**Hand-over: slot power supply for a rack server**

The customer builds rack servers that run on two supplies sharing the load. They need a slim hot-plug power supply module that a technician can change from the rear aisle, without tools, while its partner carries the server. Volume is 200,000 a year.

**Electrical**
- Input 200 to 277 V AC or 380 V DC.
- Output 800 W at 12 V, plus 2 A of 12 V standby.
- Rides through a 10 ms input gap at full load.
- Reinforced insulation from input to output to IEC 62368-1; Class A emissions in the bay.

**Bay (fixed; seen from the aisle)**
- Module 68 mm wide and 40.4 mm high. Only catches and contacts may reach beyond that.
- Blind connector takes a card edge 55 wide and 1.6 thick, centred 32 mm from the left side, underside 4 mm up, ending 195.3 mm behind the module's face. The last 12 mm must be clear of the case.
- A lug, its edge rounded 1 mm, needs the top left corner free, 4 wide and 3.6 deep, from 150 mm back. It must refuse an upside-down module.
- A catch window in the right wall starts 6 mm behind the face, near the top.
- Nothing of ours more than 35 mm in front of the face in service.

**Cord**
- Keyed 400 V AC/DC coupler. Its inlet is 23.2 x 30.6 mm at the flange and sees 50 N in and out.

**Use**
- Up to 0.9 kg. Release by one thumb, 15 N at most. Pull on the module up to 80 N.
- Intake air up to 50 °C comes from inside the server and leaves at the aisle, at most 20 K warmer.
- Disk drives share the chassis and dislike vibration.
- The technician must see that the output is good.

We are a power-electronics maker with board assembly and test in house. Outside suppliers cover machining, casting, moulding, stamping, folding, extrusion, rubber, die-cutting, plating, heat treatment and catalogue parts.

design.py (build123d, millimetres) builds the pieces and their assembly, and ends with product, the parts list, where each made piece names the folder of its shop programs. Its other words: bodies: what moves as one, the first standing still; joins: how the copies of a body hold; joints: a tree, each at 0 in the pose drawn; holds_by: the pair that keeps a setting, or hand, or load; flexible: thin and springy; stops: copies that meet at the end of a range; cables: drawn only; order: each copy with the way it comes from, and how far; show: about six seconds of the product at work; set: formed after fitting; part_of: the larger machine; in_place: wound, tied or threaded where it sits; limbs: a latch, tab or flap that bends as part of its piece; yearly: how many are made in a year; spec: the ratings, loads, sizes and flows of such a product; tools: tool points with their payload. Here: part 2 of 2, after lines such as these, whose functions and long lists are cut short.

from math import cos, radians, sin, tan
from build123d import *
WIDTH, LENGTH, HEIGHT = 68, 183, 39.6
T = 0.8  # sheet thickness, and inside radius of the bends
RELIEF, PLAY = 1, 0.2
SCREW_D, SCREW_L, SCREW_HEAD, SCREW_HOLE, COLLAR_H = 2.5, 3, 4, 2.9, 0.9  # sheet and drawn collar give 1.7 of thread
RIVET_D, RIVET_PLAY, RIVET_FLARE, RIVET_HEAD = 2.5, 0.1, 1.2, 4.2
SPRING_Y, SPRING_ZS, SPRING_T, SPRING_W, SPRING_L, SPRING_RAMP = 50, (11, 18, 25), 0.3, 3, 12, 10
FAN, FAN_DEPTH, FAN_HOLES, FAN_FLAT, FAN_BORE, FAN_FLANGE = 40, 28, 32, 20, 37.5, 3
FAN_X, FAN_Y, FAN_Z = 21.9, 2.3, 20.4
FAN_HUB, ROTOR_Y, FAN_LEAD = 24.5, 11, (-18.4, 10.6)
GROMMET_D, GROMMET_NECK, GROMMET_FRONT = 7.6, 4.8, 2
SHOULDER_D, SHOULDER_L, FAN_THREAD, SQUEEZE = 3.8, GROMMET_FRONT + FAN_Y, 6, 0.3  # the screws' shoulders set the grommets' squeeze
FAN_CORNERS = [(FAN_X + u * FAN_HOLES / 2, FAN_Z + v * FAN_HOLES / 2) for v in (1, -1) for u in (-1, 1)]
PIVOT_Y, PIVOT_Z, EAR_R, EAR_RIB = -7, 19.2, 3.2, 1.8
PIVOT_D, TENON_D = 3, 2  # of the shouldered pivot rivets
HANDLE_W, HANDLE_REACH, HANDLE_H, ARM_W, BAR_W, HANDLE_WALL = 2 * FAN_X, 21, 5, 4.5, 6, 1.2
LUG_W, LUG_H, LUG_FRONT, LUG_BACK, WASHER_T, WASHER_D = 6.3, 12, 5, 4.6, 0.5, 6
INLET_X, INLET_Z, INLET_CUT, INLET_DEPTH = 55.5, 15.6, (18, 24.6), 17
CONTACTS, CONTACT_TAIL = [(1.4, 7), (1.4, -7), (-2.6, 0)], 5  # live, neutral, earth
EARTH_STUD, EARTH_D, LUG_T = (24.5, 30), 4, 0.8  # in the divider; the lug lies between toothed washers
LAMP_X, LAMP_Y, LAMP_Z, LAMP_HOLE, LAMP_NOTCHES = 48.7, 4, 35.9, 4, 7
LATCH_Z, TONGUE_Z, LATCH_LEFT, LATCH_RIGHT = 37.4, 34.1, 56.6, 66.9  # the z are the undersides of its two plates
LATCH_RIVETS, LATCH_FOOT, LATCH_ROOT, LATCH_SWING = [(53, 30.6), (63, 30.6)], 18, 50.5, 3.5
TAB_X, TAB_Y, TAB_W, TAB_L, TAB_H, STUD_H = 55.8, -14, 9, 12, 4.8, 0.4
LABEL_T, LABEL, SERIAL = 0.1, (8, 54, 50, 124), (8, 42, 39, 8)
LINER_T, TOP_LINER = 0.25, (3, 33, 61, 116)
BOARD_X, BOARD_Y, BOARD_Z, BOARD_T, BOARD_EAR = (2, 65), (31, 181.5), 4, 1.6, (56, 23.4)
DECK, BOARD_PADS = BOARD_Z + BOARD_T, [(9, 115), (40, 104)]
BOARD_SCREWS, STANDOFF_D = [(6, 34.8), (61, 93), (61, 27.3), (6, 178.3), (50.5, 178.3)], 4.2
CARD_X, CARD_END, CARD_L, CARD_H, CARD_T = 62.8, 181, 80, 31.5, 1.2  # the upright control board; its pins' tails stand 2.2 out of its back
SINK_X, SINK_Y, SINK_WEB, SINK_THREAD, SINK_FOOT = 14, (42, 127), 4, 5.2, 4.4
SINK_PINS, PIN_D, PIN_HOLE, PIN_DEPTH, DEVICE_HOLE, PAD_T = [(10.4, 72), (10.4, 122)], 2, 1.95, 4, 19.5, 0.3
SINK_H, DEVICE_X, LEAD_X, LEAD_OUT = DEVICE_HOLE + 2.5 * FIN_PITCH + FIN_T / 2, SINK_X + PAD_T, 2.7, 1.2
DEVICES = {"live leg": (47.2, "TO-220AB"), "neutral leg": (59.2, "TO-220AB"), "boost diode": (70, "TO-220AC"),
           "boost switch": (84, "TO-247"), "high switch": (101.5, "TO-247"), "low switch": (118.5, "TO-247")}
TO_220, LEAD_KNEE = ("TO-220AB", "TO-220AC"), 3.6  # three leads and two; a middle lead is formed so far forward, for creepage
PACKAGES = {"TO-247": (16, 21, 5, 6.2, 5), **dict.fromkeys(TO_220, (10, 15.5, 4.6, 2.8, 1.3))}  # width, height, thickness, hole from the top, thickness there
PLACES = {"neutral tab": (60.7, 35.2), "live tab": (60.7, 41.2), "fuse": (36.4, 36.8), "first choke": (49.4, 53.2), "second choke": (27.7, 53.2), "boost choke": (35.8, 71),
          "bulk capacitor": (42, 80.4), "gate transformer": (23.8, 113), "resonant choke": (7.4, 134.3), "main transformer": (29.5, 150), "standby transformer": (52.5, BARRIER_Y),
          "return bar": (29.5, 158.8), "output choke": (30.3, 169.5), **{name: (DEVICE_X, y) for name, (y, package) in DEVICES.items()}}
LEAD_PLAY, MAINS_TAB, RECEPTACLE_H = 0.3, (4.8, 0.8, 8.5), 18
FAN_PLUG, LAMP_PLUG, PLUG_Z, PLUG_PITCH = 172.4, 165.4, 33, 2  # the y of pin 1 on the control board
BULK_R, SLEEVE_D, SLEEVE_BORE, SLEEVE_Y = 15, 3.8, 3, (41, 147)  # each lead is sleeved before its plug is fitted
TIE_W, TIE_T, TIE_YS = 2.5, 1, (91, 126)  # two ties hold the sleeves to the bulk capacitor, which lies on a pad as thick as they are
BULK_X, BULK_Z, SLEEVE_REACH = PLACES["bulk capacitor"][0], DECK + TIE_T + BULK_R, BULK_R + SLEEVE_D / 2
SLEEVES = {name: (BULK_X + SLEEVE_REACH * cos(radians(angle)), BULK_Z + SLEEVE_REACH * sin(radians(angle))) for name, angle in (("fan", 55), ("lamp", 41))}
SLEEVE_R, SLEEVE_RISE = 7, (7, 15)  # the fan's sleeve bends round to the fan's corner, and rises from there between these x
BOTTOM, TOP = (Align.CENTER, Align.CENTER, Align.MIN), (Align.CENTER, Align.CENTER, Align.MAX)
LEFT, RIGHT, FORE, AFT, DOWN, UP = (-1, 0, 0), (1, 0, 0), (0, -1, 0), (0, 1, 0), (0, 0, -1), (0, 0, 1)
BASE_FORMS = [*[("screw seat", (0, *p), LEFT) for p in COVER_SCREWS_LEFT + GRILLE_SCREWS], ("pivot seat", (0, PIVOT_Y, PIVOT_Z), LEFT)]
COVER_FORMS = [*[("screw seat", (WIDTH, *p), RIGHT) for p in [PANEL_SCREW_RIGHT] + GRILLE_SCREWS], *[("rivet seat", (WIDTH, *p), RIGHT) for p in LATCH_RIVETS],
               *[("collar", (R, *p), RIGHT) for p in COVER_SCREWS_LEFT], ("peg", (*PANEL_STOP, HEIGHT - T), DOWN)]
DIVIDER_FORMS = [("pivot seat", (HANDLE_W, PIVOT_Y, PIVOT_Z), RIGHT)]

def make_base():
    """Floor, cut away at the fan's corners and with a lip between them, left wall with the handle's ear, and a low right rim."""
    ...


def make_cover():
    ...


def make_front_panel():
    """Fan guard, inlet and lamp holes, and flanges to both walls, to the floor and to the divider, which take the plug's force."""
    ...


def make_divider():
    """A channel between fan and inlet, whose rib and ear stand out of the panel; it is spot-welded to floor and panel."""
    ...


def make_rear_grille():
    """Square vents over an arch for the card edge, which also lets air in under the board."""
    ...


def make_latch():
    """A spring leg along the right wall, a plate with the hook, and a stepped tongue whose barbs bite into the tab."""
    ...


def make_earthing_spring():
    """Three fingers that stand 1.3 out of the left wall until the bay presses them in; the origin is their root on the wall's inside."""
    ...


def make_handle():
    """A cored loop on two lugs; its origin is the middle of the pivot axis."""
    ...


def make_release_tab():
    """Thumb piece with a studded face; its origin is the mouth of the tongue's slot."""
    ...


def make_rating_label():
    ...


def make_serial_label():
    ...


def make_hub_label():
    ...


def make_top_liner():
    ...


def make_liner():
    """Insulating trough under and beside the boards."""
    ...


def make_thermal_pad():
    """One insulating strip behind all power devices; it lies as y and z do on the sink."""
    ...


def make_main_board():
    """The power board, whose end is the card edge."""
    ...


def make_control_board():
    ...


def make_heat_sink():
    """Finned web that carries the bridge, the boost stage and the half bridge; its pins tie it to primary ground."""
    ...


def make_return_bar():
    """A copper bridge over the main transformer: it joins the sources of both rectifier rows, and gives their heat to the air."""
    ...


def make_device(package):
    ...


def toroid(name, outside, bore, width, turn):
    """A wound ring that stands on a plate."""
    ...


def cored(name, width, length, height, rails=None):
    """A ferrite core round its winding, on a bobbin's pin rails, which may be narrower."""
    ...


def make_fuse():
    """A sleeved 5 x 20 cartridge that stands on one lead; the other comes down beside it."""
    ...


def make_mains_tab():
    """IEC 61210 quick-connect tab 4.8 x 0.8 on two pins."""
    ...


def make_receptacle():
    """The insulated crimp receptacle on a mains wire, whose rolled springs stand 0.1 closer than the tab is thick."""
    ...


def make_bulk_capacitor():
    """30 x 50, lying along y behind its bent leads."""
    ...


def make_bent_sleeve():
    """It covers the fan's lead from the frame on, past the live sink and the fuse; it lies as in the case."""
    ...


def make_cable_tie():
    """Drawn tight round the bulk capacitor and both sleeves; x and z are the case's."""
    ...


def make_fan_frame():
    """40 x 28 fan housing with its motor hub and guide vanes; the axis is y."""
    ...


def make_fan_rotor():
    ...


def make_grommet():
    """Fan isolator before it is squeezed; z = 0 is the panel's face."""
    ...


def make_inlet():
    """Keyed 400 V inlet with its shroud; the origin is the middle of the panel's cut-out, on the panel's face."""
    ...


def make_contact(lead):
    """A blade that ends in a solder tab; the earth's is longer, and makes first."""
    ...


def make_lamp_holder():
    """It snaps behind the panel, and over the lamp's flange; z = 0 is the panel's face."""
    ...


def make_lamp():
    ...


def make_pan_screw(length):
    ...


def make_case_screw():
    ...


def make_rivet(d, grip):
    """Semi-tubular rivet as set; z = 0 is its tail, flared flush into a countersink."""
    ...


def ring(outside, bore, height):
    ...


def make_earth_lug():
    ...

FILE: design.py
def make_earth_nut():
    with BuildPart() as nut:
        with BuildSketch():
            RegularPolygon(3.5, 6, major_radius=False)
            Circle(EARTH_D / 2, mode=Mode.SUBTRACT)
        extrude(amount=3.2)
    return nut.part


def on_stud(lift):
    """A place on the earth stud, so far off the divider; x points down."""
    return Plane((HANDLE_W + lift, *EARTH_STUD), DOWN, RIGHT).location


def at(point, normal=UP):
    return Plane(point, z_dir=normal).location


def on_board(name):
    return Location((*PLACES[name], DECK))

def device_faces(packages, lift=0):
    return [at((DEVICE_X + PACKAGES[package][4] + lift, y, DECK + DEVICE_HOLE), RIGHT) for y, package in DEVICES.values() if package in packages]


def seats(forms, kind):
    return [at(point, normal) for name, point, normal in forms if name == kind]


if __name__ == "__main__":
    grommet, standoff, washer, case_screw = make_grommet(), ring(STANDOFF_D, 3, BOARD_Z), ring(WASHER_D, PIVOT_D + PLAY, WASHER_T), make_case_screw()
    board_screw, diode_screw, device_screw = (make_pan_screw(length) for length in (5, 6, 10))
    bridge_leg, cable_tie = make_device("TO-220AB"), make_cable_tie()
    fan_screw = make_pan_screw(SHOULDER_L + FAN_THREAD) + Cylinder(SHOULDER_D / 2, SHOULDER_L, align=TOP)
    pivot_rivet = make_rivet(TENON_D, LUG_W) + Pos(Z=-T) * Cylinder(PIVOT_D / 2, LUG_W - T, align=TOP)
    switch, filter_choke, contact, mains_tab, receptacle = make_device("TO-247"), toroid("filter choke", 19, 7, 9.5, 90), make_contact(0), make_mains_tab(), make_receptacle()
    sink_pin, sleeve = Cylinder(PIN_D / 2, PIN_DEPTH + BOARD_T + LEAD_OUT, align=TOP), ring(SLEEVE_D, SLEEVE_BORE, SLEEVE_Y[1] - SLEEVE_Y[0])
    latch_rivet, board_pad, toothed_washer, spring_washer = make_rivet(RIVET_D, 2 * T), Cylinder(4, 3, align=TOP), ring(8, EARTH_D + 0.3, WASHER_T), ring(7, 3.2, WASHER_T)
    assembly = Compound(children=[
        Location() * make_base(),  # Base-1
        Location() * make_cover(),  # Cover-1
        Location() * make_front_panel(),  # Front panel-1
        Location() * make_divider(),  # Divider-1
        Location() * make_rear_grille(),  # Rear grille-1
        *[place * case_screw for place in seats(BASE_FORMS + COVER_FORMS, "screw seat")],  # Case screw
        Location((T, SPRING_Y, 0)) * make_earthing_spring(),  # Earthing spring-1
        Location() * make_latch(),  # Latch-1
        *[place * latch_rivet for place in seats(COVER_FORMS, "rivet seat")],  # Latch rivet
        Location((TAB_X, TAB_Y, TONGUE_Z + T / 2)) * make_release_tab(),  # Release tab-1
        Location((FAN_X, PIVOT_Y, PIVOT_Z)) * make_handle(),  # Handle-1
        *[place * pivot_rivet for place in seats(BASE_FORMS + DIVIDER_FORMS, "pivot seat")],  # Pivot rivet
        *[at((x, PIVOT_Y, PIVOT_Z), way) * washer for x, way in ((T, RIGHT), (HANDLE_W - T, LEFT))],  # Wave washer
        Location((FAN_X, FAN_Y, FAN_Z)) * make_fan_frame(),  # Fan frame-1
        at((FAN_X, FAN_Y + ROTOR_Y, FAN_Z), AFT) * make_fan_rotor(),  # Fan rotor-1
        *[at((x, 0, z), FORE) * grommet for x, z in FAN_CORNERS],  # Grommet
        *[at((x, -GROMMET_FRONT, z), FORE) * fan_screw for x, z in FAN_CORNERS],  # Fan screw
        Location((INLET_X, 0, INLET_Z)) * make_inlet(),  # Inlet-1
        *[Location((INLET_X + x, 0, INLET_Z + z)) * contact for x, z in CONTACTS[:2]],  # Power contact
        Location((INLET_X + CONTACTS[2][0], 0, INLET_Z)) * make_contact(2),  # Earth contact-1
        at((LAMP_X, 0, LAMP_Z), FORE) * make_lamp_holder(),  # Lamp holder-1
        Location((LAMP_X, LAMP_Y, LAMP_Z), (90, 0, 0)) * make_lamp(),  # Lamp-1
        Location((*LABEL[:2], HEIGHT)) * make_rating_label(),  # Rating label-1
        Location((*SERIAL[:2], HEIGHT)) * make_serial_label(),  # Serial label-1
        at((FAN_X, 0, FAN_Z), FORE) * make_hub_label(),  # Hub label-1
        Location() * make_liner(),  # Liner-1
        Location((*TOP_LINER[:2], HEIGHT - T - LINER_T)) * make_top_liner(),  # Top liner-1
        *[Location((*p, 0)) * standoff for p in BOARD_SCREWS],  # Standoff
        *[Location((*p, DECK)) * board_screw for p in BOARD_SCREWS],  # Board screw
        on_stud(-T) * Cylinder(EARTH_D / 2, 8, align=BOTTOM),  # Earth stud-1
        on_stud(WASHER_T) * make_earth_lug(),  # Earth lug-1
        *[on_stud(lift) * toothed_washer for lift in (0, WASHER_T + LUG_T)],  # Toothed washer
        on_stud(2 * WASHER_T + LUG_T) * make_earth_nut(),  # Earth nut-1
        Location((0, 0, BOARD_Z)) * make_main_board(),  # Main board-1
        *[Location((*p, BOARD_Z)) * board_pad for p in BOARD_PADS],  # Board pad
        Plane((CARD_X, CARD_END, DECK), FORE, LEFT).location * make_control_board(),  # Control board-1
        Location((0, 0, DECK)) * make_heat_sink(),  # Heat sink-1
        *[Location((*p, DECK + PIN_DEPTH)) * sink_pin for p in SINK_PINS],  # Sink pin
        Location((*BOARD_PADS[0], DECK + SINK_H), (180, 0, 0)) * Cylinder(4, 2, align=TOP),  # Sink pad-1
        on_board("return bar") * make_return_bar(),  # Return bar-1
        Plane((SINK_X, 0, DECK), AFT, RIGHT).location * make_thermal_pad(),  # Thermal pad-1
        *[place * spring_washer for place in device_faces(PACKAGES)],  # Spring washer
        *[place * device_screw for place in device_faces(["TO-247"], WASHER_T)],  # Device screw
        *[place * diode_screw for place in device_faces(TO_220, WASHER_T)],  # Diode screw
        *[on_board(name) * bridge_leg for name in ("live leg", "neutral leg")],  # Bridge rectifier

        *[on_board(name) * switch for name in ("boost switch", "high switch", "low switch")],  # MOSFET
        on_board("boost diode") * make_device("TO-220AC"),  # Boost diode-1
        *[on_board(name) * mains_tab for name in ("live tab", "neutral tab")],  # Mains tab
        *[on_board(name) * receptacle for name in ("live tab", "neutral tab")],  # Receptacle
        on_board("fuse") * make_fuse(),  # Fuse-1
        *[on_board(name) * filter_choke for name in ("first choke", "second choke")],  # Filter choke
        on_board("boost choke") * toroid("boost choke", 29, 11, 14, 0),  # Boost choke-1
        on_board("bulk capacitor") * make_bulk_capacitor(),  # Bulk capacitor-1
        on_board("gate transformer") * cored("gate transformer", 8, 10, 8),  # Gate transformer-1
        on_board("resonant choke") * cored("resonant choke", 10, 12, 18),  # Resonant choke-1
        on_board("main transformer") * cored("main transformer", 30, 27, 27, rails=25),  # Main transformer-1
        on_board("standby transformer") * cored("standby transformer", 15, 15, 15),  # Standby transformer-1
        on_board("output choke") * cored("output choke", 9, 10, 9),  # Output choke-1
        Location() * make_bent_sleeve(),  # Bent sleeve-1
        at((SLEEVES["lamp"][0], SLEEVE_Y[0], SLEEVES["lamp"][1]), AFT) * sleeve,  # Sleeve-1
        Location((BULK_X, sum(TIE_YS) / 2, DECK), (180, 0, 0)) * Cylinder(5, TIE_T, align=TOP),  # Capacitor pad-1
        *[Location((0, y, 0)) * cable_tie for y in TIE_YS],  # Cable tie
    ])


def copies(name, last, first=1):
    return [f"{name}-{k}" for k in range(first, last + 1)]


def made(name, material, finish, **more):
    return {name: {"folder": name.lower().replace(" ", "_"), "material": material, "finish": finish, **more}}


def wire(d, colour, *points):
    return {"d": d, "finish": f"{colour} plastic", "through": [["case", point, way] for point, way in points]}


def inlet_wire(colour, contact, *points):
    return wire(2, colour, ((INLET_X + contact[0], INLET_DEPTH + CONTACT_TAIL - 1, INLET_Z + contact[1]), AFT), *points)


def mains_wire(colour, contact, tab, rise):
    """From the inlet up, and down into its receptacle."""
    (x, y), top = PLACES[tab], DECK + RECEPTACLE_H
    return inlet_wire(colour, contact, ((rise, BOARD_Y[0] - 3.5, top + 2), UP), ((x, y, top + 2), DOWN), ((x, y, top), DOWN))


def plug_wire(colour, start, sleeve, u, v, y):
    """A thin lead from the front, through its sleeve at u and v from the axis, past the return bar to its pin on the control board."""
    (x, z), face = SLEEVES[sleeve], CARD_X - CARD_T
    return wire(0.8, colour, *start, *[((x + u, end, z + v), AFT) for end in SLEEVE_Y], ((face - 6 + u, PLACES["return bar"][1], z + v + 1), AFT),
                ((face - 6, y, PLUG_Z), RIGHT), ((face, y, PLUG_Z), RIGHT))


def fan_wire(colour, pin):
    a, b, (sleeve_x, sleeve_z), back = 0.8 * (pin // 2 - 0.5), 0.8 * (0.5 - pin % 2), SLEEVES["fan"], FAN_Y + FAN_DEPTH
    x, y, z, out = FAN_X + FAN_LEAD[0] + a, FAN_Y - 0.8 + a, FAN_Z + FAN_LEAD[1] + b, (-2, 0, 1)
    (mouth, crest), lane = SLEEVE_RISE, SLEEVE_Y[0] - SLEEVE_R - a
    start = [((FAN_X - 10.5, y, FAN_Z + 5.5 + b), out), ((x + 1.5, y, z - 1), out), ((x, y + 2, z), AFT), ((x, back, z), AFT), ((mouth, lane, z), (crest - mouth, 0, sleeve_z + b - z)),
             *[((across, lane, sleeve_z + b), RIGHT) for across in (crest + 2, sleeve_x - SLEEVE_R)]]
    return plug_wire(colour, start, "fan", a, b, FAN_PLUG + pin * PLUG_PITCH)


def lamp_wire(colour, pin):
    start = [((LAMP_X + 1.25 - 2.5 * pin, y, LAMP_Z), AFT) for y in (LAMP_Y + 3.5, EARTH_STUD[0])]
    return plug_wire(colour, start, "lamp", 0.4 - 0.8 * pin, 0, LAMP_PLUG + pin * PLUG_PITCH)


GALVANISED, BLACK, FERRITE = ("galvanised steel DX51D", "zinc steel"), "black plastic", "dark grey plastic"
FAN_UNIT = {"bought": "fan 40 x 28 12 V 12 W 28 CFM 700 Pa, with M3 inserts", "material": "PBT-GF30 V0", "finish": BLACK}
INLET_UNIT = "keyed appliance inlet 400 V AC/DC 20 A, snap-in"
MAGNETICS = [*copies("Filter choke", 2), "Boost choke-1", "Gate transformer-1", "Resonant choke-1", "Main transformer-1", "Standby transformer-1", "Output choke-1"]
POWER_DEVICES = [*copies("Bridge rectifier", 2), *copies("MOSFET", 3), "Boost diode-1"]
PIVOT = [FAN_X, PIVOT_Y, PIVOT_Z]

product = {
    "name": "800 W hot-plug server power supply",
    "yearly": 200000,
    "part_of": "rack server",
    "pieces": {
        **made("Base", *GALVANISED), **made("Cover", *GALVANISED), **made("Front panel", *GALVANISED), **made("Divider", *GALVANISED), **made("Rear grille", *GALVANISED),  # the dies coin the outer edges of base and cover
        **made("Latch", "stainless steel 420", "stainless steel"),  # formed soft, then hardened and tempered as a spring
        **made("Earthing spring", "stainless spring steel 301", "stainless steel", flexible=True),
        **made("Handle", "PA6-GF30 V0", "#2b2a29 plastic"), **made("Release tab", "PC-ABS V0", "#93355a plastic"),
        **made("Rating label", "PET", "white plastic"), **made("Serial label", "PET", "white plastic"), **made("Hub label", "PET", "#a0688a plastic"),
        **made("Liner", "PC V0", BLACK), **made("Top liner", "PC V0", BLACK), **made("Thermal pad", "silicone", "grey rubber"),  # ceramic-filled, on glass cloth
        **made("Main board", "FR4", "green plastic"), **made("Control board", "FR4", "green plastic"),
        **made("Heat sink", "aluminium 6063-T6", "aluminium"), **made("Return bar", "copper", "tin"),
        "Fan frame": {**FAN_UNIT, "grams": 32, "threads": [{"male": False, "d": 3, "pitch": 0.5, "from": [x - FAN_X, 0, z - FAN_Z], "to": [x - FAN_X, FAN_THREAD + 1, z - FAN_Z]} for x, z in FAN_CORNERS]},
        "Fan rotor": {**FAN_UNIT, "grams": 18},
        "Grommet": {"bought": "rubber grommet 3.8 x 4.8 x 7.6", "material": "rubber EPDM", "finish": "black rubber"},
        "Inlet": {"bought": INLET_UNIT, "material": "PC V0", "finish": "#2b2a29 plastic"},
        "Power contact": {"bought": INLET_UNIT, "material": "copper", "finish": "brass"}, "Earth contact": {"bought": INLET_UNIT, "material": "copper", "finish": "brass"},
        "Lamp": {"bought": "LED 3", "finish": "#7fc46a plastic"}, "Lamp holder": {"bought": "snap-in holder for a 3 mm lamp", "material": "PA6 V0", "finish": BLACK},
        # The screws of case, fan and board have a locking patch
        "Case screw": {"bought": "JCIS 10-70 flat-head screw M2.5x3, small head 4 x 0.75", "material": "cold-heading steel C10C", "finish": "blackened steel",
                       "threads": [{"male": True, "d": SCREW_D, "pitch": 0.45, "from": [0, 0, -0.75], "to": [0, 0, -SCREW_L]}]},
        "Fan screw": {"bought": "pan-head shoulder screw M3, shoulder 3.8 x 4.3", "material": "cold-heading steel C10C", "finish": "zinc steel",
                      "threads": [{"male": True, "d": 3, "pitch": 0.5, "from": [0, 0, -SHOULDER_L], "to": [0, 0, -SHOULDER_L - FAN_THREAD]}]},
        "Board screw": {"bought": "ISO7045 M3x5"}, "Device screw": {"bought": "ISO7045 M3x10"},
        "Diode screw": {"bought": "ISO7045 M3x6"}, "Spring washer": {"bought": "DIN137 M3"},
        "Standoff": {"bought": "STANDOFF M3x4"}, "Earth stud": {"bought": "STUD M4x8"},  # the thin-sheet patterns, which clinch in 0.63 and more
        "Earth nut": {"bought": "ISO4032 M4"}, "Board pad": {"bought": "FOOT 8x3"}, "Sink pad": {"bought": "FOOT 8x2"}, "Capacitor pad": {"bought": "FOOT 10x1"},
        "Sink pin": {"bought": "knurled solder pin 2 x 6.8", "material": "brass C260", "finish": "tin"},
        "Mains tab": {"bought": "quick-connect board tab 4.8 x 0.8", "material": "brass C260", "finish": "tin"},
        "Receptacle": {"bought": "insulated locking crimp receptacle 4.8 x 0.8, 600 V", "material": "brass C260", "finish": "white plastic", "grams": 1},
        **dict.fromkeys(("Bent sleeve", "Sleeve"), {"bought": "insulating sleeving 3 x 3.8, 600 V 105 C", "material": "PVC", "finish": BLACK}),
        "Cable tie": {"bought": "cable tie 2.5 x 140, heat-stabilised 105 C", "material": "PA6 V0", "finish": "white plastic", "flexible": True},
        "Latch rivet": {"bought": "semi-tubular rivet 2.5 x 2.5", "material": "cold-heading steel C10C", "finish": "blackened steel", "set": True},
        "Pivot rivet": {"bought": "semi-tubular shoulder rivet 2 x 7, shoulder 3 x 5.5", "material": "cold-heading steel C10C", "finish": "zinc steel", "set": True},
        "Wave washer": {"bought": "wave washer 3.2 x 6 x 0.2, 1 high when free", "material": "spring steel", "finish": "blackened steel"},
        "Toothed washer": {"bought": "toothed lock washer M4", "material": "spring steel", "finish": "zinc steel"},
        "Earth lug": {"bought": "crimp ring terminal M4", "material": "copper", "finish": "tin"},
        "Bridge rectifier": {"bought": "rectifier phase leg, two diodes in series, 800 V 8 A insulated TO-220, 4 W", "finish": BLACK, "grams": 2},
        "MOSFET": {"bought": "MOSFET 600 V 99 mOhm TO-247, 4 W", "finish": BLACK, "grams": 6},
        "Boost diode": {"bought": "SiC diode 650 V 10 A insulated TO-220, 3 W", "finish": BLACK, "grams": 2},
        "Fuse": {"bought": "sleeved pigtail fuse T8A 500 V AC 400 V DC 5 x 20", "finish": BLACK, "grams": 2},
        "Bulk capacitor": {"bought": "electrolytic capacitor 470 uF 500 V 105 C 30 x 50", "finish": "#4a2a26 plastic", "grams": 55},
        "Filter choke": {"bought": "common-mode choke 2 x 4 mH 5 A, 1 W", "finish": "copper", "grams": 14},
        "Boost choke": {"bought": "powder-core choke 620 uH 5 A, taped, 5 W", "finish": "copper", "grams": 50},
        "Gate transformer": {"bought": "gate drive transformer 1:1:1 EP7", "finish": FERRITE, "grams": 2},
        "Resonant choke": {"bought": "ferrite choke 15 uH 6 A, 2 W", "finish": FERRITE, "grams": 9},
        "Main transformer": {"bought": "LLC transformer 16:1:1, 100 uH, litz and copper sheet, wrapped in three layers of polyimide tape, 8 W", "finish": FERRITE, "grams": 85},
        "Standby transformer": {"bought": "flyback transformer EE16 wide, 7:1:1, 1 mH up to 1 A with 20 uH of leakage at most, wrapped in three layers of tape, 1 W", "finish": "#d8b830 plastic", "grams": 9},
        "Output choke": {"bought": "ferrite choke 120 nH 70 A, 1 W", "finish": FERRITE, "grams": 5},
    },
    "bodies": {"case": ["Base-1"], "handle": ["Handle-1"], "rotor": ["Fan rotor-1"]},
    "joins": [
        *[[standoff, "Base-1", "press"] for standoff in copies("Standoff", 5)], ["Earth stud-1", "Divider-1", "press"],  # clinched
        ["Earthing spring-1", "Base-1", "weld"], ["Divider-1", "Base-1", "weld"], ["Front panel-1", "Base-1", "weld"], ["Front panel-1", "Divider-1", "weld"],  # spot welds
        ["Release tab-1", "Latch-1", "press"], *[[pin, "Heat sink-1", "press"] for pin in copies("Sink pin", 2)], *[[f"Receptacle-{k}", f"Mains tab-{k}", "press"] for k in (1, 2)],
        ["Inlet-1", "Front panel-1", "snap"], ["Lamp holder-1", "Front panel-1", "snap"], ["Lamp-1", "Lamp holder-1", "snap"],
        *[[film, "Cover-1", "glue"] for film in ("Rating label-1", "Serial label-1", "Top liner-1")], ["Hub label-1", "Front panel-1", "glue"],
        *[[part, "Main board-1", "glue"] for part in [*copies("Board pad", 2), "Boost choke-1", "Capacitor pad-1"]], ["Sink pad-1", "Heat sink-1", "glue"],
        ["Bulk capacitor-1", "Capacitor pad-1", "glue"],  # neutral-cure silicone
        *[[tie, part, "tie"] for tie in copies("Cable tie", 2) for part in ["Bulk capacitor-1", "Bent sleeve-1", "Sleeve-1"]],
        *[[part, "Main board-1", "solder"] for part in ["Control board-1", "Fuse-1", "Bulk capacitor-1", "Return bar-1", *copies("Mains tab", 2), *copies("Sink pin", 2), *MAGNETICS, *POWER_DEVICES]],
    ],
    "joints": [
        {"name": "fold", "type": "hinge", "on": "case", "moves": "handle", "at": PIVOT, "axis": LEFT, "range": [0, 90], "holds_by": ["Wave washer-1", "Handle-1"]},
        {"name": "fan", "type": "hinge", "on": "case", "moves": "rotor", "at": [FAN_X, FAN_Y + ROTOR_Y, FAN_Z], "axis": AFT},
    ],
    # The latch's leg bends along its length, not at one hinge: 8 N move the hook 2.6
    "limbs": [{"name": "latch", "of": "Latch-1", "box": [[FAN, TAB_Y - TAB_L, LATCH_FOOT - 1], [WIDTH + 3, LATCH_ROOT, HEIGHT]], "at": [WIDTH - T, LATCH_ROOT, LATCH_RIVETS[0][1]], "axis": DOWN,
               "range": [0, LATCH_SWING], "with": ["Release tab-1"]}],
    "stops": [{"joint": "fold", "at": 0, "between": ["Handle-1", "Base-1"]}, {"joint": "fold", "at": 90, "between": ["Handle-1", "Base-1"]},
              {"joint": "latch", "at": LATCH_SWING, "between": ["latch", "Front panel-1"]}],
    "cables": [  # the inlet comes with its wires soldered and sleeved, and the earth's is green and yellow; the leads of fan and lamp end in plugs
        mains_wire("brown", CONTACTS[0], "live tab", INLET_X + 1.5), mains_wire("blue", CONTACTS[1], "neutral tab", INLET_X + 5),
        inlet_wire("green", CONTACTS[2], ((INLET_X - 5, EARTH_STUD[0] + 2, 9), LEFT), ((HANDLE_W + WASHER_T + 1.5, EARTH_STUD[0], EARTH_STUD[1] - 10), UP)),
        *[fan_wire(colour, pin) for pin, colour in enumerate(("red", "black", "yellow", "blue"))],
        *[lamp_wire(colour, pin) for pin, colour in enumerate(("black", "white"))],
    ],
    "order": [
        {"put": ["Base-1"]},
        {"put": copies("Standoff", 5), "from": DOWN, "travel": 6},
        {"put": ["Earthing spring-1"], "from": RIGHT, "travel": 5},
        {"group": "divider", "steps": [{"put": ["Divider-1"]}, {"put": ["Earth stud-1"], "from": LEFT, "travel": 10}]},
        {"put": ["@divider"], "from": UP, "travel": 45},
        {"put": ["Front panel-1"], "from": FORE, "travel": 20},
        {"put": ["Handle-1"], "from": FORE, "travel": 15},
        {"put": copies("Wave washer", 2), "from": UP, "travel": 10},
        {"put": ["Pivot rivet-1"], "from": RIGHT, "travel": 9},
        {"put": ["Pivot rivet-2"], "from": LEFT, "travel": 9},
        {"put": [*copies("Grommet", 4), "Lamp holder-1", "Hub label-1"], "from": FORE, "travel": 8},
        {"put": ["Lamp-1"], "from": AFT, "travel": 15},
        {"put": ["Fan frame-1", "Fan rotor-1"], "path": [[0, SQUEEZE, 0], [0, 0, 45]]},
        {"put": copies("Fan screw", 4), "from": FORE, "travel": 15},
        {"put": ["Liner-1"], "from": UP, "travel": 45},
        {"group": "electronics", "steps": [
            {"put": ["Main board-1"]},
            {"put": [*MAGNETICS, "Fuse-1", *copies("Mains tab", 2), "Capacitor pad-1"], "from": UP, "travel": 40},
            *[{"put": [name], "from": UP, "travel": 35} for name in ("Control board-1", "Bulk capacitor-1", "Return bar-1")],
            {"group": "sink", "steps": [
                {"put": ["Heat sink-1"]},
                {"put": copies("Sink pin", 2), "from": DOWN, "travel": 6},
                {"put": ["Thermal pad-1"], "from": RIGHT, "travel": 15},
                {"put": POWER_DEVICES, "from": RIGHT, "travel": 15},
                {"put": copies("Spring washer", len(DEVICES)), "from": RIGHT, "travel": 15},
                {"put": [*copies("Device screw", 3), *copies("Diode screw", 3)], "from": RIGHT, "travel": 15}]},
            {"put": ["@sink"], "from": UP, "travel": 35},
            {"put": copies("Board pad", 2), "from": DOWN, "travel": 10}]},
        {"put": ["@electronics"], "from": UP, "travel": 45},
        {"put": copies("Board screw", 5), "from": UP, "travel": 40},
        {"put": ["Bent sleeve-1", "Sleeve-1", "Sink pad-1"], "path": [[1, 0, 1], [0, 0, 10]]},
        {"put": copies("Cable tie", 2), "in_place": "tied"},
        {"put": ["Inlet-1", *copies("Power contact", 2), "Earth contact-1"], "from": FORE, "travel": 25},
        *[{"put": [name], "from": RIGHT, "travel": 25} for name in ("Toothed washer-1", "Earth lug-1", "Toothed washer-2", "Earth nut-1")],
        {"put": copies("Receptacle", 2), "from": UP, "travel": 35},
        {"group": "lid", "steps": [
            {"put": ["Cover-1"]},
            {"put": ["Top liner-1"], "from": DOWN, "travel": 45},
            {"put": ["Latch-1"], "path": [[-4, 0, 0], [0, 0, -45]]},
            {"put": copies("Latch rivet", 2), "from": LEFT, "travel": 6},
            {"put": ["Release tab-1"], "from": FORE, "travel": 12}]},
        {"put": ["@lid"], "path": [[2.1, 0, 0], [0, 0, 45]]},
        {"put": ["Rear grille-1"], "from": AFT, "travel": 25},
        {"put": copies("Case screw", 4), "from": LEFT, "travel": 6},
        {"put": copies("Case screw", 7, 5), "from": RIGHT, "travel": 6},
        {"put": ["Rating label-1", "Serial label-1"], "from": UP, "travel": 5},
    ],
    "show": [{"light": True, "seconds": 0.5}, {"move": {"fan": 1440}, "seconds": 2, "steady": True}, {"move": {"fold": 90}, "seconds": 1}, {"move": {"fold": 0}, "seconds": 1},
             {"move": {"latch": LATCH_SWING}, "seconds": 0.8}, {"move": {"latch": 0}, "seconds": 0.7}],
    "spec": {
        "size": [None, 223.3, 40.4], "grams": 780, "volts": 277, "watts": 800,
        "mates": [["Fan frame-1", "fan 40"], ["Front panel-1", "fan 40 seat"]],
        "swap": {"pull": FORE, "grip": "Handle-1", "release": "latch", "tools": False},
        "air": {"in": AFT, "watts": 100, "rise": 15},
        "live": {"Power contact-1": 380, "Power contact-2": 380, "Heat sink-1": 380}, "amps": {"Return bar-1": 52},
        "loads": [{"on": "Handle-1", "newtons": 100, "way": FORE, "at": [FAN_X, PIVOT_Y - HANDLE_REACH + BAR_W, PIVOT_Z]},
                  {"on": "Inlet-1", "newtons": 60, "way": AFT, "at": [INLET_X, -1, INLET_Z]}],
    },
}
